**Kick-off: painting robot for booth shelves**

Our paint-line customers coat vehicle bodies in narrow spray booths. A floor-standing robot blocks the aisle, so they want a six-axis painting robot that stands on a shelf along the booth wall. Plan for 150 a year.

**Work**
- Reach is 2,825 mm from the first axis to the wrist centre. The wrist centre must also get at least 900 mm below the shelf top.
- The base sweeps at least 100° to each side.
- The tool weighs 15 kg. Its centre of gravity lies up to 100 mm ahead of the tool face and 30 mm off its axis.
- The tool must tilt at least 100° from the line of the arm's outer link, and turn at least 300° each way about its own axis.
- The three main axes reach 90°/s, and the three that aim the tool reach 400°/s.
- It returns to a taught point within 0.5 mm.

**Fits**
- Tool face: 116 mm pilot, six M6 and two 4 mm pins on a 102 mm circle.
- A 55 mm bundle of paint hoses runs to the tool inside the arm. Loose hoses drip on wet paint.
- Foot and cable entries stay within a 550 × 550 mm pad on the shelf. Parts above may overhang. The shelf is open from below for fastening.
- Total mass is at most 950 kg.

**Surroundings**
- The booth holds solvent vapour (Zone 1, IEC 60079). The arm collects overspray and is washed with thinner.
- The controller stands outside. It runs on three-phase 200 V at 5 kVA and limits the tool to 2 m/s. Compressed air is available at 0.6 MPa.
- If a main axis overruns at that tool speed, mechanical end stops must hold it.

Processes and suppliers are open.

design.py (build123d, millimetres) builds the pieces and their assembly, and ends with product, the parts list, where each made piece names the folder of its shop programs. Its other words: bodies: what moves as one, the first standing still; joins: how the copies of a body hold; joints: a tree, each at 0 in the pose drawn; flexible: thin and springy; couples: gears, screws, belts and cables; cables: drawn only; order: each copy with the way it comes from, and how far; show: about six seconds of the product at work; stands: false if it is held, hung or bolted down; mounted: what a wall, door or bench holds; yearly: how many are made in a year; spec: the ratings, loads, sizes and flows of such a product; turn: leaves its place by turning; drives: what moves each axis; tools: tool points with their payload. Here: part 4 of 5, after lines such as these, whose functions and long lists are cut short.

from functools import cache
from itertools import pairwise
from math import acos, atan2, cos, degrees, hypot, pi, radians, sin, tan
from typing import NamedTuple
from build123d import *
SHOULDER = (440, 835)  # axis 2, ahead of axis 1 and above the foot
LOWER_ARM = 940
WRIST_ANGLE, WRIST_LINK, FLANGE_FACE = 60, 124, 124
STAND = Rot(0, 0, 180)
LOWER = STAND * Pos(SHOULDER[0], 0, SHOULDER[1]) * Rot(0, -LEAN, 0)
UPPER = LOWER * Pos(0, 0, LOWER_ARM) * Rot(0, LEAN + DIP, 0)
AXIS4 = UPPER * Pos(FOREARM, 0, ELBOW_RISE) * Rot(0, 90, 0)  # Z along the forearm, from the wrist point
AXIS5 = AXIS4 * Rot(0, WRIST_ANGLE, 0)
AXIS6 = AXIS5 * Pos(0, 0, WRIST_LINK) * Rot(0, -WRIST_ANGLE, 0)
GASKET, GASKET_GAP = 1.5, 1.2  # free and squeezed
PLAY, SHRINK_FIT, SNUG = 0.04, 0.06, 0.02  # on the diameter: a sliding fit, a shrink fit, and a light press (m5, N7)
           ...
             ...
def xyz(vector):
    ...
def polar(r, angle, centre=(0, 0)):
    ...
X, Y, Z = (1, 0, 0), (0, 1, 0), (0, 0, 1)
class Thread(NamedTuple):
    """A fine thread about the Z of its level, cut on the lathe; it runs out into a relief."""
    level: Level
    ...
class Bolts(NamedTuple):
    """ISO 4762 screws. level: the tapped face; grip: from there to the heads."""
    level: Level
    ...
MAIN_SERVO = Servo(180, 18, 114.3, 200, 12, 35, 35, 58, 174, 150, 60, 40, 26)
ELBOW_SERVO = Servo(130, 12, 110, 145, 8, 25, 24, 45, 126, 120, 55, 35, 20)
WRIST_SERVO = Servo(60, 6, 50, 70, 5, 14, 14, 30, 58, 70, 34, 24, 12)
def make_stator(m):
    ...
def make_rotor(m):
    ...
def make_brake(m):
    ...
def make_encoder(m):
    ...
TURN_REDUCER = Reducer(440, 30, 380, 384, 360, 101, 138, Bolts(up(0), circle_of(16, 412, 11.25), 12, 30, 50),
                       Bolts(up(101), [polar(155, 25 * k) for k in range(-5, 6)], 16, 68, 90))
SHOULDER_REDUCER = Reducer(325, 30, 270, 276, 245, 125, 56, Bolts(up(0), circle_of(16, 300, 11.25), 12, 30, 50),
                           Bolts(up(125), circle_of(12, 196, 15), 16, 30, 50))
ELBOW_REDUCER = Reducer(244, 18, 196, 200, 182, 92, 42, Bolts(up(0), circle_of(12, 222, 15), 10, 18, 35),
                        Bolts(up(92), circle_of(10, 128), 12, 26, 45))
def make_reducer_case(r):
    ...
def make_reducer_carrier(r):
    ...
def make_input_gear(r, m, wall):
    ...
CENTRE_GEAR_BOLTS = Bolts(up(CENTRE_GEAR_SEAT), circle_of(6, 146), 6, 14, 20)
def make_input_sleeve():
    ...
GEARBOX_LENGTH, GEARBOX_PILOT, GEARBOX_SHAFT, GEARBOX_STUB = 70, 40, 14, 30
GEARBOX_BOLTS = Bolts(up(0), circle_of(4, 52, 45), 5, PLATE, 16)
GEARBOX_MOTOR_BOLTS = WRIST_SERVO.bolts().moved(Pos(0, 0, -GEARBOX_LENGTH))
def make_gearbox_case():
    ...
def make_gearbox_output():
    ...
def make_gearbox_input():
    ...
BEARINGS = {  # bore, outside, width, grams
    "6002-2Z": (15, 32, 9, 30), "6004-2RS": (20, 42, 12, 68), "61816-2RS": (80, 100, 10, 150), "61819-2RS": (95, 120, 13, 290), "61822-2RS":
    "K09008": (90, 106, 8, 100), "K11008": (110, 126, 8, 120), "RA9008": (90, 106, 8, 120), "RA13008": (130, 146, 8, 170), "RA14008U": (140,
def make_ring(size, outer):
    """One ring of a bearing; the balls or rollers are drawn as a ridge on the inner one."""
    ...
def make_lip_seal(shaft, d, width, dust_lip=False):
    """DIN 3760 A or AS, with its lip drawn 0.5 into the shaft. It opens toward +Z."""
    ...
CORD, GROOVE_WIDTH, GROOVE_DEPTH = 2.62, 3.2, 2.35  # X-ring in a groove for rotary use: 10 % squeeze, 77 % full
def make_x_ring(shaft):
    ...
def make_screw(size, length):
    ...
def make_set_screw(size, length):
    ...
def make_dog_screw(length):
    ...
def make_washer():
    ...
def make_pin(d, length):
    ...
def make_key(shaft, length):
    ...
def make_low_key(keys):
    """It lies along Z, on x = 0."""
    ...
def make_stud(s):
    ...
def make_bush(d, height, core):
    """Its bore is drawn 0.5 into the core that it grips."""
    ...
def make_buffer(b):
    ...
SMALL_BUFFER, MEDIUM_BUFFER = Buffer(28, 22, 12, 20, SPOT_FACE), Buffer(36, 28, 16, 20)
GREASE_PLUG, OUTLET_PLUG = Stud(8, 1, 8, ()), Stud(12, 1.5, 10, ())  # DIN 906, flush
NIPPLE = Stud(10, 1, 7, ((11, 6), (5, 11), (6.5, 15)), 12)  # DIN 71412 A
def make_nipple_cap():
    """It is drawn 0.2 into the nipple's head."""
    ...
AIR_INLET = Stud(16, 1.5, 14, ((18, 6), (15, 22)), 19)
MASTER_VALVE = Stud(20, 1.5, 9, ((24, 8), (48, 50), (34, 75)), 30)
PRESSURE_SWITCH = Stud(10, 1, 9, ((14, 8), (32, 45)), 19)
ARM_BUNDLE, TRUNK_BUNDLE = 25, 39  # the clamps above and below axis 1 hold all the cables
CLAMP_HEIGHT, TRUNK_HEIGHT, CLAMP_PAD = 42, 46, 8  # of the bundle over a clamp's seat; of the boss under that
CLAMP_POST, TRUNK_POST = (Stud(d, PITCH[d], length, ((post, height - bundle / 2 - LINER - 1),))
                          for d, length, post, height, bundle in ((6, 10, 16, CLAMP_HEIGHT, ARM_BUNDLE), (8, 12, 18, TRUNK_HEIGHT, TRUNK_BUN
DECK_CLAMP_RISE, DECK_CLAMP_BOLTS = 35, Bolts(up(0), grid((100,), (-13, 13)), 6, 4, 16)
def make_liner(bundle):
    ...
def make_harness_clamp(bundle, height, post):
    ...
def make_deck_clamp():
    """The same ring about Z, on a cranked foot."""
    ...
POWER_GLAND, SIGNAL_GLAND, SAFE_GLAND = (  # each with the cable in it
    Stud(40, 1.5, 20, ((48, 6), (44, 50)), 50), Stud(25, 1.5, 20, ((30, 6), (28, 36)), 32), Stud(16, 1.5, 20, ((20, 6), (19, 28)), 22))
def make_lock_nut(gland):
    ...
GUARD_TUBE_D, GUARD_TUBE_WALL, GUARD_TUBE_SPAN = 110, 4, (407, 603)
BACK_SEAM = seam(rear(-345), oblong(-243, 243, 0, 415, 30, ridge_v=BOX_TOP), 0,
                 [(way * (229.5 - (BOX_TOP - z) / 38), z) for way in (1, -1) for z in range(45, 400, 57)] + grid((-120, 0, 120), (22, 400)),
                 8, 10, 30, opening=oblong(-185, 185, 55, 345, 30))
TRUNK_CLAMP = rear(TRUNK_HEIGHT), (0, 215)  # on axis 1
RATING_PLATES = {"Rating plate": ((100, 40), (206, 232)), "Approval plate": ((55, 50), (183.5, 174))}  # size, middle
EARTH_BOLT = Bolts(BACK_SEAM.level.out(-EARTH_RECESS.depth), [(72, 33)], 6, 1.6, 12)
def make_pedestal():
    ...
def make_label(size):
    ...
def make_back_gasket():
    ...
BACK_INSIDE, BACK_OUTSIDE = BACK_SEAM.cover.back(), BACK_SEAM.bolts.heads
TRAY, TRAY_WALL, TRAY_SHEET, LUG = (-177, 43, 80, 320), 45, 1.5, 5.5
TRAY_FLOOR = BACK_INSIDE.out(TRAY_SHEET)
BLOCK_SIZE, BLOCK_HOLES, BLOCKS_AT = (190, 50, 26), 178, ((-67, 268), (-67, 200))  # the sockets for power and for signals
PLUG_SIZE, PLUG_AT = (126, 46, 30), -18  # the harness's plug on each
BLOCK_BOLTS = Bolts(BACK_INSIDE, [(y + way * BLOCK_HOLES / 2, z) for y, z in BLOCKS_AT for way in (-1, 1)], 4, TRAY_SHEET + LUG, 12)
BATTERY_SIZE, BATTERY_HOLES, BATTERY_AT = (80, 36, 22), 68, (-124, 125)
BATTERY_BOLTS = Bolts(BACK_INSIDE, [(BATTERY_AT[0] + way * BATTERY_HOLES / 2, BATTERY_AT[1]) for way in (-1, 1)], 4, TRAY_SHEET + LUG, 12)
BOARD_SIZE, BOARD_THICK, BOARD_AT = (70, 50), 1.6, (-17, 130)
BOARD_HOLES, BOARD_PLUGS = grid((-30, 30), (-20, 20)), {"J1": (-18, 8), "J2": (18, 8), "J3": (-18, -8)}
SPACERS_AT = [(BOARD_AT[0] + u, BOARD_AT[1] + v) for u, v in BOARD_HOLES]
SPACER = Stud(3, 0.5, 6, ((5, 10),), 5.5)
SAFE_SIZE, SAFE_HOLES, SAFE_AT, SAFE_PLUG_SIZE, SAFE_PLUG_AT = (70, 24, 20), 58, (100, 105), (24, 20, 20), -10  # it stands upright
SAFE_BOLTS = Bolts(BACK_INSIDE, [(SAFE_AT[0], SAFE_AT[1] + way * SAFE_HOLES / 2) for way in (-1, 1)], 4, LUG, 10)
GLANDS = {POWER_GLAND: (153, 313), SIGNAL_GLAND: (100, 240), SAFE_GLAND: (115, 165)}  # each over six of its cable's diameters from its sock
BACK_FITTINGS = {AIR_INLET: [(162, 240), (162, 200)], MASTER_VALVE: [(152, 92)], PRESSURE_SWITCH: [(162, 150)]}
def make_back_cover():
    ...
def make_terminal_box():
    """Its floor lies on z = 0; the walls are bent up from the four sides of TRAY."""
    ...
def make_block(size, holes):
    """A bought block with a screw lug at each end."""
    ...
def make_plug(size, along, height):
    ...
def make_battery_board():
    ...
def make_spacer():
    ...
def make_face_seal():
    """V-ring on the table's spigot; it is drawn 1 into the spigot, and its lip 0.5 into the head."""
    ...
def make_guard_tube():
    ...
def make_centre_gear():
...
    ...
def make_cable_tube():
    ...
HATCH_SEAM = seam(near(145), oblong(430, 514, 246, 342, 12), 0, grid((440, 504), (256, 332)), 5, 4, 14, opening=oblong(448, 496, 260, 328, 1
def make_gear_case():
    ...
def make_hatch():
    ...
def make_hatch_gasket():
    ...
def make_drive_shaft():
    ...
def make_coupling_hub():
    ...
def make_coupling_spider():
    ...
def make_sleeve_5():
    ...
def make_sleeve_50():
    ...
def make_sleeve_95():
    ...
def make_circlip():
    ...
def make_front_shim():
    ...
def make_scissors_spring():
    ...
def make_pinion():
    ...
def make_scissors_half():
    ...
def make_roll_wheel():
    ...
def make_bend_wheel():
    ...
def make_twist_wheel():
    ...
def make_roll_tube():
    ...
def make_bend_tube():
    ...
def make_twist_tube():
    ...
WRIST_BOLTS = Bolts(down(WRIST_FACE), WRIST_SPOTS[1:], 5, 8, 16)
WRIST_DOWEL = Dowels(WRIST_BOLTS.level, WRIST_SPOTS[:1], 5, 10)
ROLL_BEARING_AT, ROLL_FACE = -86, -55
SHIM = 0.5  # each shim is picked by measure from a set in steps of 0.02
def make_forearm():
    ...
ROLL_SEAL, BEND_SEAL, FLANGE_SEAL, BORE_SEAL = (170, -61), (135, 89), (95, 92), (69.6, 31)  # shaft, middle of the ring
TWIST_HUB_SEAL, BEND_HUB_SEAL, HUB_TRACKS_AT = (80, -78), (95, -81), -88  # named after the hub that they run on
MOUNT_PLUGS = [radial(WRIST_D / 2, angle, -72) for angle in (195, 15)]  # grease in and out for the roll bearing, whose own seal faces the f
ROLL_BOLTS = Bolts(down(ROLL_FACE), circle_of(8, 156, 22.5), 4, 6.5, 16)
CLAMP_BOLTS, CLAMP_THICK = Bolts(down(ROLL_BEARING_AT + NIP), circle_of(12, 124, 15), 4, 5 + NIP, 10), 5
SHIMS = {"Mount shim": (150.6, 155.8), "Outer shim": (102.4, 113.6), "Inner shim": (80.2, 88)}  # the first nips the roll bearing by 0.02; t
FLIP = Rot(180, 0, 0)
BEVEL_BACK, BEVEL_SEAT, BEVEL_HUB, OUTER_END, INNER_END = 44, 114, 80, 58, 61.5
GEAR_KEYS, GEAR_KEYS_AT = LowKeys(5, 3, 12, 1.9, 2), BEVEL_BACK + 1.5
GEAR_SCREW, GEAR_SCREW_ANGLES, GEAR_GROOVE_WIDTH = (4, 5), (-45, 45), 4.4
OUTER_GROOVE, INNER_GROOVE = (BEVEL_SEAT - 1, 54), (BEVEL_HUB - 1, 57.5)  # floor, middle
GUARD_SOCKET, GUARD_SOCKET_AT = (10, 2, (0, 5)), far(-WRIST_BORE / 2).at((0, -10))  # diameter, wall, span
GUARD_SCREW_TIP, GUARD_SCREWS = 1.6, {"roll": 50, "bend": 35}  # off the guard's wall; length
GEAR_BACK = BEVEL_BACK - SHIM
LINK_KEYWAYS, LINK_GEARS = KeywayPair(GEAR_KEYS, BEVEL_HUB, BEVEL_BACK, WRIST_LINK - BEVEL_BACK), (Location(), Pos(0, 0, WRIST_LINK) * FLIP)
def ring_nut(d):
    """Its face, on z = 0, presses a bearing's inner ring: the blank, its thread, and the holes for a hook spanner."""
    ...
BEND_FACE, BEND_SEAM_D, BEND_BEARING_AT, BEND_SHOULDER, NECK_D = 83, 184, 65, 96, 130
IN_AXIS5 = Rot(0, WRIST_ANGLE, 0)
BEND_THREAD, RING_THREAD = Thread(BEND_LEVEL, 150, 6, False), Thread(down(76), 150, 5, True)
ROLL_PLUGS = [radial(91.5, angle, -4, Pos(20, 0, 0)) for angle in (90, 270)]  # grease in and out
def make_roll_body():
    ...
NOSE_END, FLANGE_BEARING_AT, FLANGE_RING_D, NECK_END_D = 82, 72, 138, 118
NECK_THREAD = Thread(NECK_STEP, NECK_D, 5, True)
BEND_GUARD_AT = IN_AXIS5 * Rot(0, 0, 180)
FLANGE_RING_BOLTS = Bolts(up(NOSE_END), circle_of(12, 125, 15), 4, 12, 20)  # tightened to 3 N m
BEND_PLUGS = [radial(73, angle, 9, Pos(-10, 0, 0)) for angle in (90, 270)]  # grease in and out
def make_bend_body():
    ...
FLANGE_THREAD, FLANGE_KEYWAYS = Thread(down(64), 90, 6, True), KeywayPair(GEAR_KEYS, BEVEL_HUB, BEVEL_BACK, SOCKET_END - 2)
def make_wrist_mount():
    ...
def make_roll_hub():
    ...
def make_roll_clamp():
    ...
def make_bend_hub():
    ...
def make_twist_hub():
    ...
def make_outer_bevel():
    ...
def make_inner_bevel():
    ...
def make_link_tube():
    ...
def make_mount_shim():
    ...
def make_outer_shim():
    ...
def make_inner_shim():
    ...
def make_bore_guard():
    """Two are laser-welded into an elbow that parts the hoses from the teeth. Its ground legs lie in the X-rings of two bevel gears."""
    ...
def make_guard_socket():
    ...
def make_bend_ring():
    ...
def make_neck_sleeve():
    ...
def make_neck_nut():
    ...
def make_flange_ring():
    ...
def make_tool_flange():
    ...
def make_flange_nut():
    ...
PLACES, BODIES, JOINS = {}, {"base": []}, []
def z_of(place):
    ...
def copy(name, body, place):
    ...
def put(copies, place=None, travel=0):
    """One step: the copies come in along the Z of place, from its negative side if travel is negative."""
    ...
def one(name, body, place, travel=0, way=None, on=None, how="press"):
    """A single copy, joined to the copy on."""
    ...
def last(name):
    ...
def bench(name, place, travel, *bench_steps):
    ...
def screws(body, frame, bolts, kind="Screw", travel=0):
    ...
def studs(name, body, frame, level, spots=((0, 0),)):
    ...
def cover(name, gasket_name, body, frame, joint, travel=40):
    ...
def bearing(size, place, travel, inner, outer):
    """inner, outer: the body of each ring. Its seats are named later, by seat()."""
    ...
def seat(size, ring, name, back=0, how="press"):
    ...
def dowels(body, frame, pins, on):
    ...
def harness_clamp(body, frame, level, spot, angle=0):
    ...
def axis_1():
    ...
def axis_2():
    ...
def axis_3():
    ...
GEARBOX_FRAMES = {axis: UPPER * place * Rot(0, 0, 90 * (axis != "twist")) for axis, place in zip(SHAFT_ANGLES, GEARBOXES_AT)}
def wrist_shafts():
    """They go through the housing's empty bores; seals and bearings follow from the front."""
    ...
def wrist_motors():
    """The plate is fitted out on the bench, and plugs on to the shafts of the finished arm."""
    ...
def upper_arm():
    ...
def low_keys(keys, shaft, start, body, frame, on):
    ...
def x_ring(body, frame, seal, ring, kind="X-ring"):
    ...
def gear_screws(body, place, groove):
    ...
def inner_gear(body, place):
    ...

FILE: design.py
def outer_gear(body, place, hub):
    return [*low_keys(GEAR_KEYS, BEVEL_SEAT - PLAY, GEAR_KEYS_AT, body, place, hub), one("Outer shim", body, place * Pos(0, 0, GEAR_BACK), -40),
            one("Outer bevel gear", body, place, -50), *gear_screws(body, place, OUTER_GROOVE)]


def bore_guard(body, place):
    """It goes into a gear along the Z of place."""
    welded = [one("Bore guard", body, place), one("Guard socket", body, place * GUARD_SOCKET_AT, 10, on=last("Bore guard"), how="weld"),
              one("Bore guard", body, place * IN_AXIS5 * FLIP, 30, place * IN_AXIS5, last("Bore guard"), "weld")]
    return bench(f"{body} guard", place, 30, *welded)


def guard_screw(body, place):
    length = GUARD_SCREWS[body]
    return one(f"Guard screw {length}", body, place * GUARD_SOCKET_AT * Pos(0, 0, GUARD_SCREW_TIP + length), length + 10)


def wrist():
    def on(frame, z):
        return frame * Pos(0, 0, z)

    twist_hub = [one("Twist hub", "twist tube", AXIS4), bearing("K09008", on(AXIS4, -55), -100, "twist tube", "bend tube"),
                 *inner_gear("twist tube", AXIS4 * FLIP)]
    bend_hub = [one("Bend hub", "bend tube", AXIS4), x_ring("bend tube", AXIS4, TWIST_HUB_SEAL, "Bend hub", "Hub X-ring"), bearing("K11008", on(AXIS4, -72), -80, "bend tube", "roll"),
                *bench("twist hub", AXIS4, 110, *twist_hub), *outer_gear("bend tube", AXIS4 * FLIP, "Bend hub")]
    seat("K09008", "inner", "Twist hub"), seat("K09008", "outer", "Bend hub"), seat("K11008", "inner", "Bend hub")
    roll_hub = [one("Roll hub", "roll", AXIS4), x_ring("roll", AXIS4, BEND_HUB_SEAL, "Roll hub", "Hub X-ring"), *bench("bend hub", AXIS4, 110, *bend_hub), *bore_guard("roll", AXIS4)]
    seat("K11008", "outer", "Roll hub")
    link = [one("Link tube", "link tube", AXIS5)]
    for z, travel in ((BEVEL_BACK, -30), (WRIST_LINK - BEVEL_BACK - 8, 30)):
        link.append(bearing("K09008", on(AXIS5, z), travel, "link tube", "bend"))
        seat("K09008", "inner", "Link tube")
    link += [step for place in LINK_GEARS for step in inner_gear("link tube", AXIS5 * place)]
    link += bore_guard("bend", AXIS6 * BEND_GUARD_AT)
    flange_ring = [one("Flange ring", "bend", AXIS6), x_ring("bend", AXIS6, FLANGE_SEAL, "Flange ring")]
    tool = [one("Tool flange", "twist", AXIS6), *bench("flange ring", AXIS6, -70, *flange_ring), bearing("RA9008", on(AXIS6, FLANGE_BEARING_AT), -50, "twist", "bend"),
            one("Flange nut", "twist", on(AXIS6, FLANGE_BEARING_AT), -40), *inner_gear("twist", AXIS6)]
    bend_ring = [one("Bend ring", "roll", AXIS5), x_ring("roll", AXIS5, BEND_SEAL, "Bend ring")]
    bend_body = [one("Bend body", "bend", AXIS6), one("Neck sleeve", "bend", AXIS5, -60, on="Bend body-1", how="glue"), *bench("bend ring", AXIS5, -70, *bend_ring),
                 bearing("RA13008", on(AXIS5, BEND_BEARING_AT), -50, "bend", "roll"), one("Neck nut", "bend", on(AXIS5, BEND_BEARING_AT), -40),
                 *bench("link tube", AXIS5, -130, *link), guard_screw("bend", AXIS6 * BEND_GUARD_AT), *outer_gear("bend", AXIS5, "Bend body")]
    mount = [one("Wrist mount", "upper arm", AXIS4), x_ring("upper arm", AXIS4, ROLL_SEAL, "Wrist mount"), *dowels("upper arm", AXIS4, WRIST_DOWEL, "Wrist mount")]
    whole = [one("Roll body", "roll", AXIS4), *bench("roll hub", AXIS4, -60, *roll_hub), screws("roll", AXIS4, ROLL_BOLTS), guard_screw("roll", AXIS4),
             *bench("wrist mount", AXIS4, -90, *mount), bearing("RA14008U", on(AXIS4, ROLL_BEARING_AT), -60, "roll", "upper arm"),
             one("Roll clamp", "roll", AXIS4, -60), screws("roll", AXIS4, CLAMP_BOLTS), one("Mount shim", "upper arm", on(AXIS4, ROLL_BEARING_AT - SHIM), -60),
             *bench("bend body", AXIS5, 90, *bend_body), *bench("tool flange", AXIS6, 80, *tool), screws("bend", AXIS6, FLANGE_RING_BOLTS),
             *(studs("Grease plug", body, frame, level.out(-1))
               for body, frame, levels in (("upper arm", AXIS4, MOUNT_PLUGS), ("roll", AXIS4, ROLL_PLUGS), ("bend", AXIS6, BEND_PLUGS)) for level in levels)]
    for size, ring, name, back in (("K09008", "outer", "Bend body", 0), ("K09008", "outer", "Bend body", 1), ("RA9008", "inner", "Tool flange", 0),
                                   ("RA9008", "outer", "Bend body", 0), ("RA13008", "inner", "Bend body", 0), ("RA13008", "outer", "Roll body", 0),
                                   ("RA14008U", "inner", "Roll hub", 0), ("RA14008U", "outer", "Wrist mount", 0)):
        seat(size, ring, name, back)
    labels = screws("upper arm", AXIS4, WRIST_BOLTS, "Cover screw")["put"]
    sideways = [Plane(AXIS4).from_local_coords(spot) - AXIS4.position for spot in WRIST_BOLTS.spots]
    return [*bench("wrist", AXIS4, 80, *whole), *({"put": [label], "path": [xyz(Plane(AXIS4).z_dir * -60), xyz(way)]} for label, way in zip(labels, sideways))]


BOARD_LEVEL = TRAY_FLOOR.out(SPACER.lands[0][1])
BOARD_BOLTS = Bolts(BOARD_LEVEL, SPACERS_AT, 3, BOARD_THICK, 6)


def back_cover():
    inside = [one("Back cover", "base", STAND), one("Terminal box", "base", STAND * BACK_INSIDE.at(), 30),
              *(put([copy(f"{kind} {part}", "base", STAND * TRAY_FLOOR.at(spot)) for part in ("block", "plug")], STAND * TRAY_FLOOR.at(), 30)
                for kind, spot in zip(("Power", "Terminal"), BLOCKS_AT)), screws("base", STAND, BLOCK_BOLTS),
              put([copy(f"Safe {part}", "base", STAND * BACK_INSIDE.at(SAFE_AT) * Rot(0, 0, 90)) for part in ("block", "plug")], STAND * BACK_INSIDE.at(), 30), screws("base", STAND, SAFE_BOLTS),
              studs("Battery", "base", STAND, TRAY_FLOOR, [BATTERY_AT]), screws("base", STAND, BATTERY_BOLTS),
              studs("Spacer", "base", STAND, TRAY_FLOOR, SPACERS_AT), studs("Battery board", "base", STAND, BOARD_LEVEL, [BOARD_AT]), screws("base", STAND, BOARD_BOLTS),
              *(studs(f"{kind} {part}", "base", STAND, level, [spot]) for kind, spot in zip(("Power", "Signal", "Safe"), GLANDS.values())
                for part, level in (("gland", BACK_OUTSIDE), ("gland nut", BACK_INSIDE))),
              *(studs(name, "base", STAND, level, BACK_FITTINGS[fitting]) for name, fitting, level in (
                  ("Air inlet", AIR_INLET, BACK_OUTSIDE), ("Master valve", MASTER_VALVE, BACK_INSIDE), ("Pressure switch", PRESSURE_SWITCH, BACK_INSIDE)))]
    way = STAND * BACK_SEAM.level.at()
    return [one("Back gasket", "base", STAND, 40, way), *bench("back cover", way, 110, *inside), screws("base", STAND, BACK_SEAM.bolts, "Cover screw")]


def duct(name, track, body, frame, spigot):
    """spigot: the place of its end."""
    return bench(name.lower(), frame * spigot, 60, one(name, body, frame), one(track, body, frame * spigot, -30, on=last(name)))


def covers():
    return [
        *dowels("head", STAND, DUCT_DOWELS, "Turning head"), *duct("Shoulder duct", "Shoulder seal track", "head", STAND, near(DUCT_SPIGOT[1]).at(SHOULDER)),
        screws("head", STAND, DUCT_FOOT.bolts),
        harness_clamp("head", STAND, *DUCT_CLAMP), harness_clamp("lower arm", LOWER, *ARM_CLAMP, 90), *cover("Arm cover", "Arm gasket", "lower arm", LOWER, ARM_SEAM),
        *duct("Elbow duct", "Elbow seal track", "upper arm", UPPER, near(PEAR_SPIGOT[1]).at()),
        screws("upper arm", UPPER, PEAR_BOLTS), harness_clamp("upper arm", UPPER, *PEAR_CLAMP, -PEAR_ANGLE),
        *back_cover(),
        *cover("Shoulder duct cover", "Shoulder duct gasket", "head", STAND, DUCT_SEAM), *cover("Elbow duct cover", "Elbow duct gasket", "upper arm", UPPER, PEAR_SEAM),
        *cover("Shoulder cap", "Shoulder cap gasket", "head", STAND, CAP_SEAM, 140),
        *cover("Head panel", "Head panel gasket", "head", STAND, PANEL_SEAM),
        *cover("Elbow cap", "Elbow cap gasket", "upper arm", UPPER, ELBOW_CAP_SEAM), *cover("Motor box", "Motor box gasket", "upper arm", UPPER, BOX_SEAM, 260),
        one("Hose seal", "upper arm", UPPER * BOX_END.back().at(CENTRE), -30, on="Motor box-1"),
        *cover("Port cover", "Port gasket", "upper arm", UPPER, PORT_SEAM), *cover("Hatch", "Hatch gasket", "upper arm", UPPER, HATCH_SEAM)]


ORDER = [*axis_1(), *axis_2(), *axis_3(), *wrist_shafts(), *upper_arm(), *wrist(), *wrist_motors(), *covers()]


# ---------------------------------------------------------------- the harness
FRAMES = {"base": STAND, "head": STAND, "lower arm": LOWER, "upper arm": UPPER}
BACK, LEFT = (-1, 0, 0), (0, -1, 0)
SAFE_BLUE = "#8fd0f5 plastic"


def route(body, *stations):
    """(point, heading) in a link's frame."""
    plane = Plane(FRAMES[body])
    return [(body, plane.from_local_coords(point), (plane.from_local_coords(heading) - plane.origin).normalized()) for point, heading in stations]


def beside(stations, a, b):
    """The line of one cable in a bundle: a and b across it at its first station, carried along without twist."""
    across, line = Plane(stations[0][1], z_dir=stations[0][2]), []
    offset = across.x_dir * a + across.y_dir * b
    for (_, _, before), (body, point, heading) in pairwise([stations[0], *stations]):
        offset -= (before + heading) * (offset.dot(heading) / (1 + before.dot(heading)))
        line.append((body, point + offset, heading))
    return line


def cable(d, stations, finish="black rubber"):
    return {"d": d, "finish": finish, "through": [[body, xyz(point), xyz(heading)] for body, point, heading in stations]}


def plug(body, place, m, which):
    """The last stretch, into a motor's power (0) or encoder (1) socket."""
    plane = Plane(place)
    return [(body, plane.from_local_coords(m.sockets()[which]) + plane.z_dir * ahead, -plane.z_dir) for ahead in (12, 0)]


def terminal(block, along):
    """Where a lead leaves the plug on the power (0) or signal (1) socket."""
    return on_cover((BLOCKS_AT[block][0] + PLUG_AT + along, BLOCKS_AT[block][1]), TRAY_SHEET + BLOCK_SIZE[2] + PLUG_SIZE[2])


def feed(block, across=0):
    """Where a lead enters a socket, beside the plug."""
    return on_cover((BLOCKS_AT[block][0] + 64, BLOCKS_AT[block][1] + across), TRAY_SHEET + BLOCK_SIZE[2], -1)


def on_cover(spot, height, way=1):
    return route("base", (BACK_INSIDE.out(height).at(spot).position, (way, 0, 0)))


def on_safe_block(along, height, way=1):
    return on_cover((SAFE_AT[0], SAFE_AT[1] + along), height, way)


def jumper(d, start, end, finish="black rubber"):
    """A half circle from one part on the back cover to another."""
    (_, a, rise), b = start[0], end[0][1]
    step = (b - a).dot(rise)
    a, b = a + rise * (max(step, 0) + d), b + rise * (max(-step, 0) + d)
    r, across = (b - a).length / 2, (b - a).normalized()
    arch = [("base", (a + b) / 2 + (rise * s - across * c) * r, rise * c + across * s) for c, s in (polar(1, angle) for angle in range(0, 181, 45))]
    return cable(d, [*start, *arch, *end], finish)


def through(level, spot):
    """The middle of a harness clamp."""
    return level.out(CLAMP_HEIGHT).at(spot).position


PEAR_WAY = Vector(CABLE_TUBE_AT[0], 0, CABLE_TUBE_AT[1]).normalized()
TRUNK = TRUNK_CLAMP[0].out(TRUNK_HEIGHT).at(TRUNK_CLAMP[1]).position
THROUGH_AXIS_1 = [  # a loop lets the back cover come off; between the two clamps the cables twist
    *route("base", ((-180, 0, 165), (0.2, 0, -1)), ((-100, 0, 90), X), (TRUNK - (0, 0, 45), Z), (TRUNK, Z), ((0, 0, 400), Z)), *route("head", ((0, 0, DECK + DECK_CLAMP_RISE + 10), Z))]
TO_THE_ELBOW = [
    *route("head", ((18, 80, 720), (0.25, 1, 0)), ((45, 215, 720), Y), ((45, 255, 720), Y), ((102, 312, 720), X), (through(*DUCT_CLAMP), X),
           ((280, 312, 735), (1, 0, 0.3)), ((395, 312, 800), (9, 0, 7)), ((SHOULDER[0], 255, SHOULDER[1]), LEFT)),
    *route("lower arm", ((0, 225, 0), LEFT), (through(*HUB_CLAMP), Z), ((0, 174, 260), (0, 0.08, 1)), ((-16, 212, 540), (0, 0.14, 1)),
           (through(*ARM_CLAMP), Z), ((-4, 232, 810), Z), ((0, 234, LOWER_ARM - 55), Z), ((0, 289, LOWER_ARM), Y)),
    *route("upper arm", ((0, 315, 0), Y), (PEAR_WAY * 55 + (0, 370, 0), PEAR_WAY), (through(*PEAR_CLAMP), PEAR_WAY), (PEAR_WAY * 165 + (0, 370, 0), PEAR_WAY),
           ((CABLE_TUBE_AT[0], 315, CABLE_TUBE_AT[1]), LEFT), ((CABLE_TUBE_AT[0], 100, CABLE_TUBE_AT[1]), LEFT))]


TO_THE_SHOULDER_CAP = route("head", ((14, -16, 685), (0.5, -0.6, 1)), ((105, -90, 725), (0.85, -0.45, 0.2)), ((210, -120, 750), (1, -0.1, 0.45)),
                            ((322, -165, 880), (0.3, -0.6, 0.7)), ((335, -300, 900), LEFT))
PURGE_END = (-170, CABLE_HOLES[1][0], CABLE_HOLES[1][1] + 6)


def to_the_motor_box(side, a, b):
    """Up between the hose tube and a drive shaft, and back through the housing's rear wall."""
    y, z = CABLE_HOLES[side < 0]
    return beside(route("upper arm", ((185, 30 * side + 4 * (side < 0), 170), (0, 0.1 * side, 1)), ((175, 46 * side, 213), (-0.3, 0.45 * side, 0.85)),
                        ((95, y, z), BACK), ((0, y, z), BACK)), a, b)


LAY = {  # the leads lie close together: diameter, place in the bundle through axis 1, and in that along the arm
    "turn": ((18, (-2.5, 10)), (6, (-14.5, 8))), "shoulder": ((18, (-2.5, -10)), (6, (-14.5, -8))),  # power and brake; encoder
    "elbow": ((10, (-12.5, 0), (-0.5, 0.5)), (6, (4, 0), (-9, 3.5))), "roll": ((7, (15, 5.5), (1.5, 9)), (6, (8.5, 4.5), (-5, 8))),
    "bend": ((7, (16, -1.5), (7.5, 5)), (6, (14.5, -8), (1.5, -9.5))), "twist": ((7, (9, -4.5), (-8.5, -3)), (6, (10.5, -12.5), (-4.5, -8.5)))}
AIR_LAY, EARTH_LAY = (8, (10.5, 11.5), (7, -5)), (4, (7, -16), (10.5, 0))


def lead(start, lay, rest, finish="black rubber", onward=TO_THE_ELBOW):
    d, in_trunk, *in_arm = lay
    along_the_arm = beside(THROUGH_AXIS_1 + onward, *in_arm[0])[len(THROUGH_AXIS_1):] if in_arm else []
    return cable(d, start + beside(THROUGH_AXIS_1, *in_trunk) + along_the_arm + rest, finish)


def harness():
    wrist_motor = {axis: case * Pos(0, 0, -GEARBOX_LENGTH) for axis, case in GEARBOX_FRAMES.items()}
    lines = []
    for k, way in enumerate((1, -1)):  # power and brake; encoder
        feeds = {  # place on the plug, and the way from the bundle to the motor
            "turn": (50, plug("head", STAND * TURN_MOTOR_AT, MAIN_SERVO, k)),
            "shoulder": (-50, route("head", ((110 + 10 * way, -90, 700), (0.85, -0.45, 0.2)), ((210, -120 + 9 * way, 735), (1, -0.1, 0.45)),
                                    ((305, -140 + 9 * way, 800 + 12 * way), (0.7, -0.5, 0.5))) + plug("head", STAND * SHOULDER_MOTOR_AT, MAIN_SERVO, k)),
            "elbow": (30, route("upper arm", ((150, 10, 75 + 12 * way), (-0.6, -0.7, -0.5))) + plug("upper arm", UPPER * ELBOW_MOTOR_AT, ELBOW_SERVO, k)),
            "roll": (15, to_the_motor_box(1, 5 * way, 5) + plug("upper arm", wrist_motor["roll"], WRIST_SERVO, k)),
            "bend": (0, to_the_motor_box(-1, 5 * way, 0) + plug("upper arm", wrist_motor["bend"], WRIST_SERVO, k)),
            "twist": (-15, to_the_motor_box(1, 5 * way, -5) + plug("upper arm", wrist_motor["twist"], WRIST_SERVO, k))}
        lines += [lead(terminal(k, along), LAY[axis][k], rest) for axis, (along, rest) in feeds.items()]
    (purge, pilot), valve = BACK_FITTINGS[AIR_INLET], BACK_FITTINGS[MASTER_VALVE][0]
    plugs = [(BOARD_AT[0] + u, BOARD_AT[1] + v) for u, v in BOARD_PLUGS.values()]
    board, safe_plug = TRAY_SHEET + SPACER.lands[0][1] + BOARD_THICK, SAFE_SIZE[2] + SAFE_PLUG_SIZE[2]
    power, signals, safe = (on_cover(spot, gland.length - BACK_SEAM.bolts.grip + GASKET_GAP) for gland, spot in GLANDS.items())
    return lines + [
        lead(on_cover(purge, 4), AIR_LAY, to_the_motor_box(-1, 0, -9) + route("upper arm", (PURGE_END, BACK)), "white plastic"),
        cable(6, beside(THROUGH_AXIS_1, *AIR_LAY[1])[-1:] + TO_THE_SHOULDER_CAP, "white plastic"),  # from a push-in tee in the first tube
        lead(terminal(0, -30), EARTH_LAY, route("lower arm", (ARM_EARTH.heads.out(ARM_EARTH.size).at().position, LEFT)), "green rubber", TO_THE_ELBOW[:9]),
        cable(4, route("base", (EARTH_BOLT.heads.out(3).at(EARTH_BOLT.spots[0]).position + (0, 0, 5), Z), ((-338, 70, 60), (0, -0.2, 1)), ((-290, 55, 120), (1, -0.2, 1.5)),
                       ((-262, 30, 215), (0, -0.4, 1))) + feed(0, -19), "green rubber"),
        jumper(8, on_cover(pilot, 4), on_cover(valve, MASTER_VALVE.lands[-1][1], -1), "white plastic"),
        jumper(26, power, feed(0)), jumper(14, signals, feed(1)), jumper(6, safe, on_safe_block(14, SAFE_SIZE[2], -1), SAFE_BLUE),
        jumper(4, on_cover(BACK_FITTINGS[PRESSURE_SWITCH][0], PRESSURE_SWITCH.lands[-1][1]), on_safe_block(SAFE_PLUG_AT + 5, safe_plug, -1), SAFE_BLUE),
        jumper(4, on_cover((valve[0] - 20, valve[1]), MASTER_VALVE.lands[1][1]), on_safe_block(SAFE_PLUG_AT - 5, safe_plug, -1), SAFE_BLUE),
        jumper(3, on_cover(BATTERY_AT, TRAY_SHEET + BATTERY_SIZE[2]), on_cover(plugs[0], board, -1)), jumper(3, on_cover(plugs[1], board), feed(1, -15))]


if __name__ == "__main__":
    assembly = Compound(children=[
        *[place * make_pedestal() for place in PLACES["Pedestal"]],  # Pedestal
        *[place * make_washer() for place in PLACES["Earth washer"]],  # Earth washer
        *[place * make_screw(6, 12) for place in PLACES["Earth screw M6x12"]],  # Earth screw M6x12
        *[place * make_guard_tube() for place in PLACES["Guard tube"]],  # Guard tube
        *[place * make_harness_clamp(TRUNK_BUNDLE, TRUNK_HEIGHT, TRUNK_POST) for place in PLACES["Trunk clamp"]],  # Trunk clamp
        *[place * make_liner(TRUNK_BUNDLE) for place in PLACES["Trunk liner"]],  # Trunk liner
        *[place * make_label(RATING_PLATES["Rating plate"][0]) for place in PLACES["Rating plate"]],  # Rating plate
        *[place * make_label(RATING_PLATES["Approval plate"][0]) for place in PLACES["Approval plate"]],  # Approval plate
        *[place * make_face_seal() for place in PLACES["Face seal"]],  # Face seal
        *[place * make_reducer_case(TURN_REDUCER) for place in PLACES["Turn reducer case"]],  # Turn reducer case
        *[place * make_reducer_carrier(TURN_REDUCER) for place in PLACES["Turn reducer carrier"]],  # Turn reducer carrier
        *[place * make_input_sleeve() for place in PLACES["Turn reducer sleeve"]],  # Turn reducer sleeve
        *[place * make_screw(12, 50) for place in PLACES["Screw M12x50"]],  # Screw M12x50
        *[place * make_centre_gear() for place in PLACES["Centre gear"]],  # Centre gear
        *[place * make_screw(6, 20) for place in PLACES["Screw M6x20"]],  # Screw M6x20
        *[place * make_head() for place in PLACES["Turning head"]],  # Turning head
        *[place * make_screw(16, 90) for place in PLACES["Screw M16x90"]],  # Screw M16x90
        *[place * make_lip_seal(GUARD_TUBE_D, 130, 12) for place in PLACES["Deck seal"]],  # Deck seal
        *[place * make_stud(NIPPLE) for place in PLACES["Grease nipple"]],  # Grease nipple
        *[place * make_nipple_cap() for place in PLACES["Nipple cap"]],  # Nipple cap
        *[place * make_set_screw(OUTLET_PLUG.d, OUTLET_PLUG.length) for place in PLACES["Outlet plug"]],  # Outlet plug
        *[place * make_deck_clamp() for place in PLACES["Deck clamp"]],  # Deck clamp
        *[place * make_liner(TRUNK_BUNDLE) for place in PLACES["Deck liner"]],  # Deck liner
        *[place * make_screw(6, 16) for place in PLACES["Screw M6x16"]],  # Screw M6x16
        *[place * make_stator(MAIN_SERVO) for place in PLACES["Main motor stator"]],  # Main motor stator
        *[place * make_brake(MAIN_SERVO) for place in PLACES["Main motor brake"]],  # Main motor brake
        *[place * make_encoder(MAIN_SERVO) for place in PLACES["Main motor encoder"]],  # Main motor encoder
        *[place * make_rotor(MAIN_SERVO) for place in PLACES["Main motor rotor"]],  # Main motor rotor
        *[place * make_turn_pinion() for place in PLACES["Turn pinion"]],  # Turn pinion
        *[place * make_set_screw(6, 6) for place in PLACES["Set screw M6x6"]],  # Set screw M6x6
        *[place * make_screw(12, 35) for place in PLACES["Screw M12x35"]],  # Screw M12x35
        *[place * make_hood_gasket() for place in PLACES["Hood gasket"]],  # Hood gasket
        *[place * make_hood() for place in PLACES["Hood"]],  # Hood
        *[place * make_screw(6, 20) for place in PLACES["Cover screw M6x20"]],  # Cover screw M6x20
        *[place * make_screw(12, 20) for place in PLACES["Screw M12x20"]],  # Screw M12x20

        *[place * make_buffer(SMALL_BUFFER) for place in PLACES["Small buffer"]],  # Small buffer
        *[place * make_reducer_case(SHOULDER_REDUCER) for place in PLACES["Shoulder reducer case"]],  # Shoulder reducer case
        *[place * make_reducer_carrier(SHOULDER_REDUCER) for place in PLACES["Shoulder reducer carrier"]],  # Shoulder reducer carrier
        *[place * make_input_gear(SHOULDER_REDUCER, MAIN_SERVO, DRUM_SEAT - DRUM_MOTOR) for place in PLACES["Shoulder reducer input gear"]],  # Shoulder reducer input gear
        *[place * make_screw(8, 90) for place in PLACES["Screw M8x90"]],  # Screw M8x90
        *[place * make_pin(12, 30) for place in PLACES["Dowel 12x30"]],  # Dowel 12x30
        *[place * make_stop_block() for place in PLACES["Stop block"]],  # Stop block
        *[place * make_screw(16, 40) for place in PLACES["Screw M16x40"]],  # Screw M16x40
        *[place * make_lower_arm() for place in PLACES["Lower arm"]],  # Lower arm
        *[place * make_screw(16, 20) for place in PLACES["Screw M16x20"]],  # Screw M16x20
        *[place * make_buffer(MEDIUM_BUFFER) for place in PLACES["Medium buffer"]],  # Medium buffer
        *[place * make_screw(16, 50) for place in PLACES["Screw M16x50"]],  # Screw M16x50
        *[place * make_harness_clamp(ARM_BUNDLE, CLAMP_HEIGHT, CLAMP_POST) for place in PLACES["Harness clamp"]],  # Harness clamp
        *[place * make_liner(ARM_BUNDLE) for place in PLACES["Harness liner"]],  # Harness liner
        *[place * make_lip_seal(*HUB_SEAL) for place in PLACES["Shoulder seal"]],  # Shoulder seal
        *[place * make_elbow_housing() for place in PLACES["Elbow housing"]],  # Elbow housing
        *[place * make_reducer_case(ELBOW_REDUCER) for place in PLACES["Elbow reducer case"]],  # Elbow reducer case
        *[place * make_reducer_carrier(ELBOW_REDUCER) for place in PLACES["Elbow reducer carrier"]],  # Elbow reducer carrier
        *[place * make_input_gear(ELBOW_REDUCER, ELBOW_SERVO, ELBOW_SEAT - ELBOW_MOTOR) for place in PLACES["Elbow reducer input gear"]],  # Elbow reducer input gear
        *[place * make_screw(10, 35) for place in PLACES["Screw M10x35"]],  # Screw M10x35
        *[place * make_stator(ELBOW_SERVO) for place in PLACES["Elbow motor stator"]],  # Elbow motor stator
        *[place * make_brake(ELBOW_SERVO) for place in PLACES["Elbow motor brake"]],  # Elbow motor brake
        *[place * make_encoder(ELBOW_SERVO) for place in PLACES["Elbow motor encoder"]],  # Elbow motor encoder
        *[place * make_rotor(ELBOW_SERVO) for place in PLACES["Elbow motor rotor"]],  # Elbow motor rotor
        *[place * make_screw(8, 25) for place in PLACES["Screw M8x25"]],  # Screw M8x25
        *[place * make_screw(8, 60) for place in PLACES["Screw M8x60"]],  # Screw M8x60
        *[place * make_stop_pin() for place in PLACES["Stop pin"]],  # Stop pin
        *[place * make_screw(12, 55) for place in PLACES["Screw M12x55"]],  # Screw M12x55
        *[place * make_bush(STOP_PIN_COLLAR[0], STOP_PIN_HEIGHT - STOP_PIN_COLLAR[1], STOP_PIN_D) for place in PLACES["Elbow buffer"]],  # Elbow buffer
        *[place * make_pin(6, 14) for place in PLACES["Dowel 6x14"]],  # Dowel 6x14
        *[place * make_cable_tube() for place in PLACES["Cable tube"]],  # Cable tube
        *[place * make_screw(6, 16) for place in PLACES["Cover screw M6x16"]],  # Cover screw M6x16
        *[place * make_screw(12, 45) for place in PLACES["Screw M12x45"]],  # Screw M12x45
        *[place * make_lip_seal(*TOP_SEAL) for place in PLACES["Elbow seal"]],  # Elbow seal
        *[place * make_motor_plate() for place in PLACES["Motor plate"]],  # Motor plate
        *[place * make_hose_tube() for place in PLACES["Hose tube"]],  # Hose tube
        *[place * make_grommet() for place in PLACES["Grommet"]],  # Grommet
        *[place * make_drive_shaft() for place in PLACES["Drive shaft"]],  # Drive shaft
        *[place * make_key(GEARBOX_SHAFT, 14) for place in PLACES["Key 5x5x14"]],  # Key 5x5x14
        *[place * make_gearbox_case() for place in PLACES["Wrist gearbox case"]],  # Wrist gearbox case
        *[place * make_gearbox_input() for place in PLACES["Wrist gearbox input"]],  # Wrist gearbox input
        *[place * make_gearbox_output() for place in PLACES["Wrist gearbox output"]],  # Wrist gearbox output
        *[place * make_stator(WRIST_SERVO) for place in PLACES["Wrist motor stator"]],  # Wrist motor stator
        *[place * make_brake(WRIST_SERVO) for place in PLACES["Wrist motor brake"]],  # Wrist motor brake
        *[place * make_encoder(WRIST_SERVO) for place in PLACES["Wrist motor encoder"]],  # Wrist motor encoder
        *[place * make_rotor(WRIST_SERVO) for place in PLACES["Wrist motor rotor"]],  # Wrist motor rotor
        *[place * make_screw(5, 14) for place in PLACES["Screw M5x14"]],  # Screw M5x14
        *[place * make_coupling_hub() for place in PLACES["Coupling hub"]],  # Coupling hub
        *[place * make_coupling_spider() for place in PLACES["Coupling spider"]],  # Coupling spider
        *[place * make_screw(5, 16) for place in PLACES["Screw M5x16"]],  # Screw M5x16
        *[place * make_shaft_guard() for place in PLACES["Shaft guard"]],  # Shaft guard
        *[place * make_lip_seal(*BULKHEAD_SEAL) for place in PLACES["Bulkhead seal"]],  # Bulkhead seal
        *[place * make_lip_seal(*SHAFT_SEAL) for place in PLACES["Shaft seal"]],  # Shaft seal
        *[place * make_ring("6004-2RS", False) for place in PLACES["Bearing 6004-2RS inner ring"]],  # Bearing 6004-2RS inner ring
        *[place * make_ring("6004-2RS", True) for place in PLACES["Bearing 6004-2RS outer ring"]],  # Bearing 6004-2RS outer ring
        *[place * make_ring("61816-2RS", False) for place in PLACES["Bearing 61816-2RS inner ring"]],  # Bearing 61816-2RS inner ring
        *[place * make_ring("61816-2RS", True) for place in PLACES["Bearing 61816-2RS outer ring"]],  # Bearing 61816-2RS outer ring
        *[place * make_twist_tube() for place in PLACES["Twist tube"]],  # Twist tube
        *[place * make_twist_wheel() for place in PLACES["Twist wheel"]],  # Twist wheel
        *[place * make_scissors_half() for place in PLACES["Scissors half"]],  # Scissors half
        *[place * make_pin(4, 8) for place in PLACES["Dowel 4x8"]],  # Dowel 4x8
        *[place * make_pinion() for place in PLACES["Pinion"]],  # Pinion
        *[place * make_scissors_spring() for place in PLACES["Scissors spring"]],  # Scissors spring
        *[place * make_pin(5, 16) for place in PLACES["Dowel 5x16"]],  # Dowel 5x16
        *[place * make_sleeve_5() for place in PLACES["Sleeve 5"]],  # Sleeve 5
        *[place * make_sleeve_50() for place in PLACES["Sleeve 50"]],  # Sleeve 50
        *[place * make_sleeve_95() for place in PLACES["Sleeve 95"]],  # Sleeve 95
        *[place * make_circlip() for place in PLACES["Circlip"]],  # Circlip
        *[place * make_front_shim() for place in PLACES["Front shim"]],  # Front shim
        *[place * make_key(SHAFT_D, 28) for place in PLACES["Key 6x6x28"]],  # Key 6x6x28
        *[place * make_set_screw(5, 5) for place in PLACES["Set screw M5x5"]],  # Set screw M5x5
        *[place * make_bend_tube() for place in PLACES["Bend tube"]],  # Bend tube
        *[place * make_bend_wheel() for place in PLACES["Bend wheel"]],  # Bend wheel
        *[place * make_ring("61819-2RS", False) for place in PLACES["Bearing 61819-2RS inner ring"]],  # Bearing 61819-2RS inner ring
        *[place * make_ring("61819-2RS", True) for place in PLACES["Bearing 61819-2RS outer ring"]],  # Bearing 61819-2RS outer ring
        *[place * make_roll_tube() for place in PLACES["Roll tube"]],  # Roll tube
        *[place * make_roll_wheel() for place in PLACES["Roll wheel"]],  # Roll wheel
        *[place * make_pin(8, 24) for place in PLACES["Dowel 8x24"]],  # Dowel 8x24
        *[place * make_gear_case() for place in PLACES["Gear case"]],  # Gear case
        *[place * make_screw(8, 35) for place in PLACES["Cover screw M8x35"]],  # Cover screw M8x35
        *[place * make_set_screw(GREASE_PLUG.d, GREASE_PLUG.length) for place in PLACES["Grease plug"]],  # Grease plug
        *[place * make_ring("6002-2Z", False) for place in PLACES["Bearing 6002-2Z inner ring"]],  # Bearing 6002-2Z inner ring
        *[place * make_ring("6002-2Z", True) for place in PLACES["Bearing 6002-2Z outer ring"]],  # Bearing 6002-2Z outer ring
        *[place * make_ring("61822-2RS", False) for place in PLACES["Bearing 61822-2RS inner ring"]],  # Bearing 61822-2RS inner ring
        *[place * make_ring("61822-2RS", True) for place in PLACES["Bearing 61822-2RS outer ring"]],  # Bearing 61822-2RS outer ring
        *[place * make_forearm() for place in PLACES["Forearm"]],  # Forearm
        *[place * make_screw(6, 35) for place in PLACES["Cover screw M6x35"]],  # Cover screw M6x35
        *[place * make_twist_hub() for place in PLACES["Twist hub"]],  # Twist hub
        *[place * make_ring("K09008", False) for place in PLACES["Bearing K09008 inner ring"]],  # Bearing K09008 inner ring
        *[place * make_ring("K09008", True) for place in PLACES["Bearing K09008 outer ring"]],  # Bearing K09008 outer ring
        *[place * make_inner_bevel() for place in PLACES["Inner bevel gear"]],  # Inner bevel gear
        *[place * make_x_ring(BORE_SEAL[0]) for place in PLACES["X-ring 70"]],  # X-ring 70
        *[place * make_inner_shim() for place in PLACES["Inner shim"]],  # Inner shim
        *[place * make_low_key(GEAR_KEYS) for place in PLACES["Key 5x3x12"]],  # Key 5x3x12
        *[place * make_set_screw(*GEAR_SCREW) for place in PLACES["Set screw M4x5"]],  # Set screw M4x5
        *[place * make_x_ring(TWIST_HUB_SEAL[0]) for place in PLACES["Hub X-ring 80"]],  # Hub X-ring 80
        *[place * make_x_ring(BEND_HUB_SEAL[0]) for place in PLACES["Hub X-ring 95"]],  # Hub X-ring 95
        *[place * make_bend_hub() for place in PLACES["Bend hub"]],  # Bend hub
        *[place * make_ring("K11008", False) for place in PLACES["Bearing K11008 inner ring"]],  # Bearing K11008 inner ring
        *[place * make_ring("K11008", True) for place in PLACES["Bearing K11008 outer ring"]],  # Bearing K11008 outer ring
        *[place * make_outer_shim() for place in PLACES["Outer shim"]],  # Outer shim
        *[place * make_outer_bevel() for place in PLACES["Outer bevel gear"]],  # Outer bevel gear
        *[place * make_roll_hub() for place in PLACES["Roll hub"]],  # Roll hub
        *[place * make_bore_guard() for place in PLACES["Bore guard"]],  # Bore guard
        *[place * make_guard_socket() for place in PLACES["Guard socket"]],  # Guard socket
        *[place * make_dog_screw(50) for place in PLACES["Guard screw 50"]],  # Guard screw 50
        *[place * make_dog_screw(35) for place in PLACES["Guard screw 35"]],  # Guard screw 35
        *[place * make_link_tube() for place in PLACES["Link tube"]],  # Link tube
        *[place * make_flange_ring() for place in PLACES["Flange ring"]],  # Flange ring
        *[place * make_x_ring(FLANGE_SEAL[0]) for place in PLACES["X-ring 95"]],  # X-ring 95
        *[place * make_tool_flange() for place in PLACES["Tool flange"]],  # Tool flange
        *[place * make_ring("RA9008", False) for place in PLACES["Bearing RA9008 inner ring"]],  # Bearing RA9008 inner ring
        *[place * make_ring("RA9008", True) for place in PLACES["Bearing RA9008 outer ring"]],  # Bearing RA9008 outer ring
        *[place * make_flange_nut() for place in PLACES["Flange nut"]],  # Flange nut
        *[place * make_bend_ring() for place in PLACES["Bend ring"]],  # Bend ring
        *[place * make_x_ring(BEND_SEAL[0]) for place in PLACES["X-ring 135"]],  # X-ring 135
        *[place * make_bend_body() for place in PLACES["Bend body"]],  # Bend body
        *[place * make_neck_sleeve() for place in PLACES["Neck sleeve"]],  # Neck sleeve
        *[place * make_ring("RA13008", False) for place in PLACES["Bearing RA13008 inner ring"]],  # Bearing RA13008 inner ring
        *[place * make_ring("RA13008", True) for place in PLACES["Bearing RA13008 outer ring"]],  # Bearing RA13008 outer ring
        *[place * make_neck_nut() for place in PLACES["Neck nut"]],  # Neck nut
        *[place * make_wrist_mount() for place in PLACES["Wrist mount"]],  # Wrist mount
        *[place * make_x_ring(ROLL_SEAL[0]) for place in PLACES["X-ring 170"]],  # X-ring 170
        *[place * make_pin(5, 10) for place in PLACES["Dowel 5x10"]],  # Dowel 5x10
        *[place * make_roll_body() for place in PLACES["Roll body"]],  # Roll body
        *[place * make_screw(4, 16) for place in PLACES["Screw M4x16"]],  # Screw M4x16
        *[place * make_ring("RA14008U", False) for place in PLACES["Bearing RA14008U inner ring"]],  # Bearing RA14008U inner ring
        *[place * make_ring("RA14008U", True) for place in PLACES["Bearing RA14008U outer ring"]],  # Bearing RA14008U outer ring
        *[place * make_roll_clamp() for place in PLACES["Roll clamp"]],  # Roll clamp
        *[place * make_screw(4, 10) for place in PLACES["Screw M4x10"]],  # Screw M4x10
        *[place * make_mount_shim() for place in PLACES["Mount shim"]],  # Mount shim
        *[place * make_screw(4, 20) for place in PLACES["Screw M4x20"]],  # Screw M4x20
        *[place * make_screw(5, 16) for place in PLACES["Cover screw M5x16"]],  # Cover screw M5x16
        *[place * make_shoulder_duct() for place in PLACES["Shoulder duct"]],  # Shoulder duct
        *[place * make_shoulder_seal_track() for place in PLACES["Shoulder seal track"]],  # Shoulder seal track
        *[place * make_screw(8, 45) for place in PLACES["Screw M8x45"]],  # Screw M8x45
        *[place * make_arm_gasket() for place in PLACES["Arm gasket"]],  # Arm gasket
        *[place * make_arm_cover() for place in PLACES["Arm cover"]],  # Arm cover
        *[place * make_screw(5, 14) for place in PLACES["Cover screw M5x14"]],  # Cover screw M5x14
        *[place * make_elbow_duct() for place in PLACES["Elbow duct"]],  # Elbow duct
        *[place * make_elbow_seal_track() for place in PLACES["Elbow seal track"]],  # Elbow seal track
        *[place * make_back_cover() for place in PLACES["Back cover"]],  # Back cover
        *[place * make_terminal_box() for place in PLACES["Terminal box"]],  # Terminal box
        *[place * make_block(BLOCK_SIZE, BLOCK_HOLES) for place in PLACES["Power block"]],  # Power block
        *[place * make_plug(PLUG_SIZE, PLUG_AT, BLOCK_SIZE[2]) for place in PLACES["Power plug"]],  # Power plug
        *[place * make_block(BLOCK_SIZE, BLOCK_HOLES) for place in PLACES["Terminal block"]],  # Terminal block
        *[place * make_plug(PLUG_SIZE, PLUG_AT, BLOCK_SIZE[2]) for place in PLACES["Terminal plug"]],  # Terminal plug
        *[place * make_block(SAFE_SIZE, SAFE_HOLES) for place in PLACES["Safe block"]],  # Safe block
        *[place * make_plug(SAFE_PLUG_SIZE, SAFE_PLUG_AT, SAFE_SIZE[2]) for place in PLACES["Safe plug"]],  # Safe plug
        *[place * make_screw(4, 12) for place in PLACES["Screw M4x12"]],  # Screw M4x12
        *[place * make_block(BATTERY_SIZE, BATTERY_HOLES) for place in PLACES["Battery"]],  # Battery
        *[place * make_spacer() for place in PLACES["Spacer"]],  # Spacer
        *[place * make_battery_board() for place in PLACES["Battery board"]],  # Battery board
        *[place * make_screw(3, 6) for place in PLACES["Screw M3x6"]],  # Screw M3x6
        *[place * make_stud(POWER_GLAND) for place in PLACES["Power gland"]],  # Power gland
        *[place * make_lock_nut(POWER_GLAND) for place in PLACES["Power gland nut"]],  # Power gland nut
        *[place * make_stud(SIGNAL_GLAND) for place in PLACES["Signal gland"]],  # Signal gland
        *[place * make_lock_nut(SIGNAL_GLAND) for place in PLACES["Signal gland nut"]],  # Signal gland nut
        *[place * make_stud(SAFE_GLAND) for place in PLACES["Safe gland"]],  # Safe gland
        *[place * make_lock_nut(SAFE_GLAND) for place in PLACES["Safe gland nut"]],  # Safe gland nut
        *[place * make_stud(AIR_INLET) for place in PLACES["Air inlet"]],  # Air inlet
        *[place * make_stud(MASTER_VALVE) for place in PLACES["Master valve"]],  # Master valve
        *[place * make_stud(PRESSURE_SWITCH) for place in PLACES["Pressure switch"]],  # Pressure switch
        *[place * make_back_gasket() for place in PLACES["Back gasket"]],  # Back gasket
        *[place * make_screw(8, 30) for place in PLACES["Cover screw M8x30"]],  # Cover screw M8x30
        *[place * make_shoulder_duct_gasket() for place in PLACES["Shoulder duct gasket"]],  # Shoulder duct gasket
        *[place * make_shoulder_duct_cover() for place in PLACES["Shoulder duct cover"]],  # Shoulder duct cover
        *[place * make_elbow_duct_gasket() for place in PLACES["Elbow duct gasket"]],  # Elbow duct gasket
        *[place * make_elbow_duct_cover() for place in PLACES["Elbow duct cover"]],  # Elbow duct cover
        *[place * make_shoulder_cap_gasket() for place in PLACES["Shoulder cap gasket"]],  # Shoulder cap gasket
        *[place * make_shoulder_cap() for place in PLACES["Shoulder cap"]],  # Shoulder cap
        *[place * make_head_panel_gasket() for place in PLACES["Head panel gasket"]],  # Head panel gasket
        *[place * make_head_panel() for place in PLACES["Head panel"]],  # Head panel
        *[place * make_elbow_cap_gasket() for place in PLACES["Elbow cap gasket"]],  # Elbow cap gasket
        *[place * make_elbow_cap() for place in PLACES["Elbow cap"]],  # Elbow cap
        *[place * make_motor_box_gasket() for place in PLACES["Motor box gasket"]],  # Motor box gasket
        *[place * make_motor_box() for place in PLACES["Motor box"]],  # Motor box
        *[place * make_hose_seal() for place in PLACES["Hose seal"]],  # Hose seal
        *[place * make_port_gasket() for place in PLACES["Port gasket"]],  # Port gasket
        *[place * make_port_cover() for place in PLACES["Port cover"]],  # Port cover
        *[place * make_hatch_gasket() for place in PLACES["Hatch gasket"]],  # Hatch gasket
        *[place * make_hatch() for place in PLACES["Hatch"]],  # Hatch
    ])

BLUE = "#2b8ae6 paint"
MADE = {  # material and finish
    ("cast iron", BLUE): ["Pedestal", "Turning head"], ("ductile iron", BLUE): ["Lower arm"],
    ("aluminium A356", BLUE): ["Hood", "Shoulder cap", "Shoulder duct", "Shoulder duct cover", "Elbow housing", "Elbow cap", "Motor box", "Elbow duct",
                               "Elbow duct cover", "Gear case", "Forearm", "Roll body", "Bend body"],
    ("aluminium 5052-H32", BLUE): ["Back cover", "Head panel", "Arm cover", "Port cover", "Hatch"],
    ("aluminium 6061-T6", BLUE): ["Cable tube", "Wrist mount", "Bend ring"], ("aluminium 6061-T6", "aluminium"): ["Motor plate", "Hose tube", "Shaft guard"],
    ("galvanised steel DX51D", "zinc steel"): ["Terminal box"], ("FR4", "green plastic"): ["Battery board"],
    ("structural steel S355", "steel"): ["Guard tube", "Roll tube", "Bend tube", "Twist tube"],
    ("steel C45", "steel"): ["Drive shaft", "Roll hub", "Roll clamp", "Bend hub", "Twist hub", "Link tube", "Neck nut", "Flange nut", "Sleeve 5", "Sleeve 50", "Sleeve 95"],
    ("steel C45", "blackened steel"): ["Stop block", "Stop pin"], ("spring steel", "steel"): ["Scissors spring"], ("steel DC01", "steel"): list(SHIMS),
    ("alloy steel 42CrMo4", "steel"): ["Centre gear", "Turn pinion", "Pinion", "Scissors half", "Roll wheel", "Bend wheel", "Twist wheel",
                                       "Outer bevel gear", "Inner bevel gear"],
    ("stainless steel 420", "stainless steel"): ["Tool flange", "Neck sleeve", "Shoulder seal track", "Elbow seal track"],
    ("stainless steel 304", "stainless steel"): ["Flange ring", "Bore guard", "Guard socket"], ("rubber FKM", "black rubber"): [name for name in PLACES if name.endswith("gasket")]}

MORE = {"Scissors spring": {"flexible": True},
        **{name: {"threads": thread.threads()} for name, thread in (
            ("Roll body", BEND_THREAD), ("Bend ring", RING_THREAD), ("Bend body", NECK_THREAD), ("Tool flange", FLANGE_THREAD),
            ("Neck nut", ring_nut(NECK_THREAD.d)[1]), ("Flange nut", ring_nut(FLANGE_THREAD.d)[1]))}}


def unit(name, parts, grams, finish="steel", threads=None, material="steel"):
    """The parts of one bought unit; threads: the threads, outside or tapped, of those that have any."""
    return {part: {"bought": name, "finish": finish, "material": material, "grams": weight, **({"threads": threads[part]} if part in (threads or {}) else {})}
            for part, weight in zip(parts, grams)}


def servo(kind, m, name, grams):
    return unit(name, [f"{kind} motor {part}" for part in ("stator", "rotor", "brake", "encoder")], grams, "black paint", {f"{kind} motor rotor": m.shaft_end().threads()})


def reducer(kind, name, r, grams, third="input gear", more=()):
    threads = {f"{kind} reducer carrier": r.carrier_bolts.tapped().threads(), **dict(more)}
    return unit(name, [f"{kind} reducer {part}" for part in ("case", "carrier", third)], grams, threads=threads)


def fitting(name, bought, stud, grams, finish="steel", material="steel", more=()):
    return unit(bought, [name], [grams], finish, {name: [*stud.threads(), *more]}, material)


def rubber(name, bought, grams, material="rubber FKM"):
    return unit(bought, [name], [grams], "black rubber", material=material)


def x_rings(kind, compound, *seals):
    return {name: entry for d, _ in seals for name, entry in rubber(f"{kind} {round(d)}", f"rotary X-ring {round(d)} x {CORD} {compound}", round(d / 30)).items()}


def gland(name, stud, cable_d, grams, kind="Ex e", finish="brass"):
    size = f"M{stud.d} x {stud.pitch}"
    return {**fitting(name, f"{kind} cable gland {size} with seal and strain relief, for {cable_d} mm cable", stud, grams, finish, "brass"),
            **unit(f"lock nut {size}", [f"{name} nut"], [grams // 10], "brass", {f"{name} nut": Thread(up(6), stud.d, 6, False, 0, stud.pitch).threads()}, "brass")}


def lined_clamp(kind, words, grams, post=None):
    name = f"rubber-lined two-screw cable clamp for {words}"
    return {**unit(name, [f"{kind} clamp"], [grams], "zinc steel", post and {f"{kind} clamp": post.threads()}), **rubber(f"{kind} liner", name, 15, "rubber EPDM")}


def bearings():
    kinds = {"6": "deep-groove ball bearing", "K": "thin-section four-point ball bearing", "R": "crossed-roller bearing"}
    return {part: entry for size, (bore, d, width, grams) in BEARINGS.items() for part, entry in unit(
        f"{kinds[size[0]]} {size}{', sealed on one side' * size.endswith('U')}, {bore} x {d} x {width}",
        [f"Bearing {size} {ring} ring" for ring in ("inner", "outer")], (0.7 * grams, 0.3 * grams)).items()}


def hinge(name, on, moves, place, span=None, way=1):
    return {"name": name, "type": "hinge", "on": on, "moves": moves, "at": xyz(place.position), "axis": z_of(place if way > 0 else place * FLIP),
            **({"range": span} if span else {})}


def couple(follows, drive, ratio, between, **words):
    return {"follows": follows, "drive": drive, "ratio": ratio, "between": between, **words}


def drive(joint, kind, count, rated, peak, speed, **words):
    return {"joint": joint, "by": [f"{kind} motor {part}-{count}" for part in ("stator", "rotor")], "rated": rated, "peak": peak, "speed": speed, "brake": True, **words}


SHOULDER_RANGE, ELBOW_RANGE = (-40, 120), (-70, 90)  # the lower arm forward of upright; the forearm above square to it
TURN_RATIO, SHOULDER_RATIO, ELBOW_RATIO, GEARBOX_RATIO = 35.61, 171, 161, 20
WRIST_AXES = list(enumerate(SHAFT_ANGLES, 1))

product = {
    "name": "Six-axis shelf-mounted painting robot", "yearly": 150,
    "pieces": {
        **{name: {"folder": name.lower().replace(" ", "_"), "material": material, "finish": finish, **MORE.get(name, {})}
           for (material, finish), names in MADE.items() for name in names},
        **servo("Main", MAIN_SERVO, "AC servo motor 200 V 4.4 kW, 28.4 N m rated, 71 peak, up to 3000 rpm, with 24 V brake and absolute encoder", (13500, 4500, 4200, 800)),
        **servo("Elbow", ELBOW_SERVO, "AC servo motor 200 V 1.3 kW, 8.34 N m rated, 23.3 peak, up to 3000 rpm, with 24 V brake and absolute encoder", (5800, 1700, 1900, 500)),
        **servo("Wrist", WRIST_SERVO, "AC servo motor 200 V 400 W, 1.27 N m rated, 3.82 peak, up to 6000 rpm, with 24 V brake and absolute encoder", (900, 300, 500, 100)),
        **reducer("Turn", f"hollow cycloidal reducer RV-320C, {TURN_RATIO}:1, with main bearings and seals", TURN_REDUCER, (27000, 49000, 4000), "sleeve",
                  {"Turn reducer sleeve": CENTRE_GEAR_BOLTS.tapped().threads()}),
        **reducer("Shoulder", f"cycloidal reducer RV-320E, {SHOULDER_RATIO}:1, with main bearings and seals", SHOULDER_REDUCER, (15000, 28000, 1300)),
        **reducer("Elbow", f"cycloidal reducer RV-110E, {ELBOW_RATIO}:1, with main bearings and seals", ELBOW_REDUCER, (5400, 11400, 600)),
        **unit(f"planetary gearbox size 60, {GEARBOX_RATIO}:1, 44 N m", [f"Wrist gearbox {part}" for part in ("case", "output", "input")], (800, 200, 100),
               threads={"Wrist gearbox case": GEARBOX_BOLTS.tapped().threads() + GEARBOX_MOTOR_BOLTS.tapped().threads()}),
        **bearings(), **rubber("Face seal", "V-ring 500 FKM", 180), **rubber("Deck seal", "shaft seal DIN 3760 A 110 x 130 x 12 FKM", 60),
        **rubber("Shoulder seal", "shaft seal DIN 3760 AS 220 x 250 x 15 FKM", 210), **rubber("Elbow seal", "shaft seal DIN 3760 AS 150 x 180 x 15 FKM", 150),
        **rubber("Hose seal", "rubber gland ring 76 x 100 x 10 FKM", 60), **rubber("Bulkhead seal", "shaft seal DIN 3760 A 80 x 95 x 8 FKM", 30),
        **rubber("Shaft seal", "shaft seal DIN 3760 A 20 x 35 x 7 FKM", 7), **rubber("Grommet", "cable grommet 28 x 34 x 10 FKM", 7),
        **x_rings("X-ring", "FFKM", ROLL_SEAL, BEND_SEAL, FLANGE_SEAL), **x_rings("X-ring", "FKM", BORE_SEAL), **x_rings("Hub X-ring", "FKM", TWIST_HUB_SEAL, BEND_HUB_SEAL),
        **rubber("Small buffer", "rubber bush 17 x 28 x 22, 90 Shore A", 11, "rubber NBR"), **rubber("Medium buffer", "rubber bush 23 x 36 x 28, 90 Shore A", 21, "rubber NBR"),
        **rubber("Elbow buffer", "rubber bush 35 x 50 x 34, 90 Shore A", 43, "rubber NBR"),
        **fitting("Grease nipple", "grease nipple DIN 71412 A M10x1", NIPPLE, 8), **fitting("Grease plug", "socket plug DIN 906 M8x1", GREASE_PLUG, 2, BLUE),
        **fitting("Outlet plug", "socket plug DIN 906 M12x1.5", OUTLET_PLUG, 7, BLUE), **unit("dust cap for a grease nipple", ["Nipple cap"], [1], "#c0281e plastic", material="TPE"),
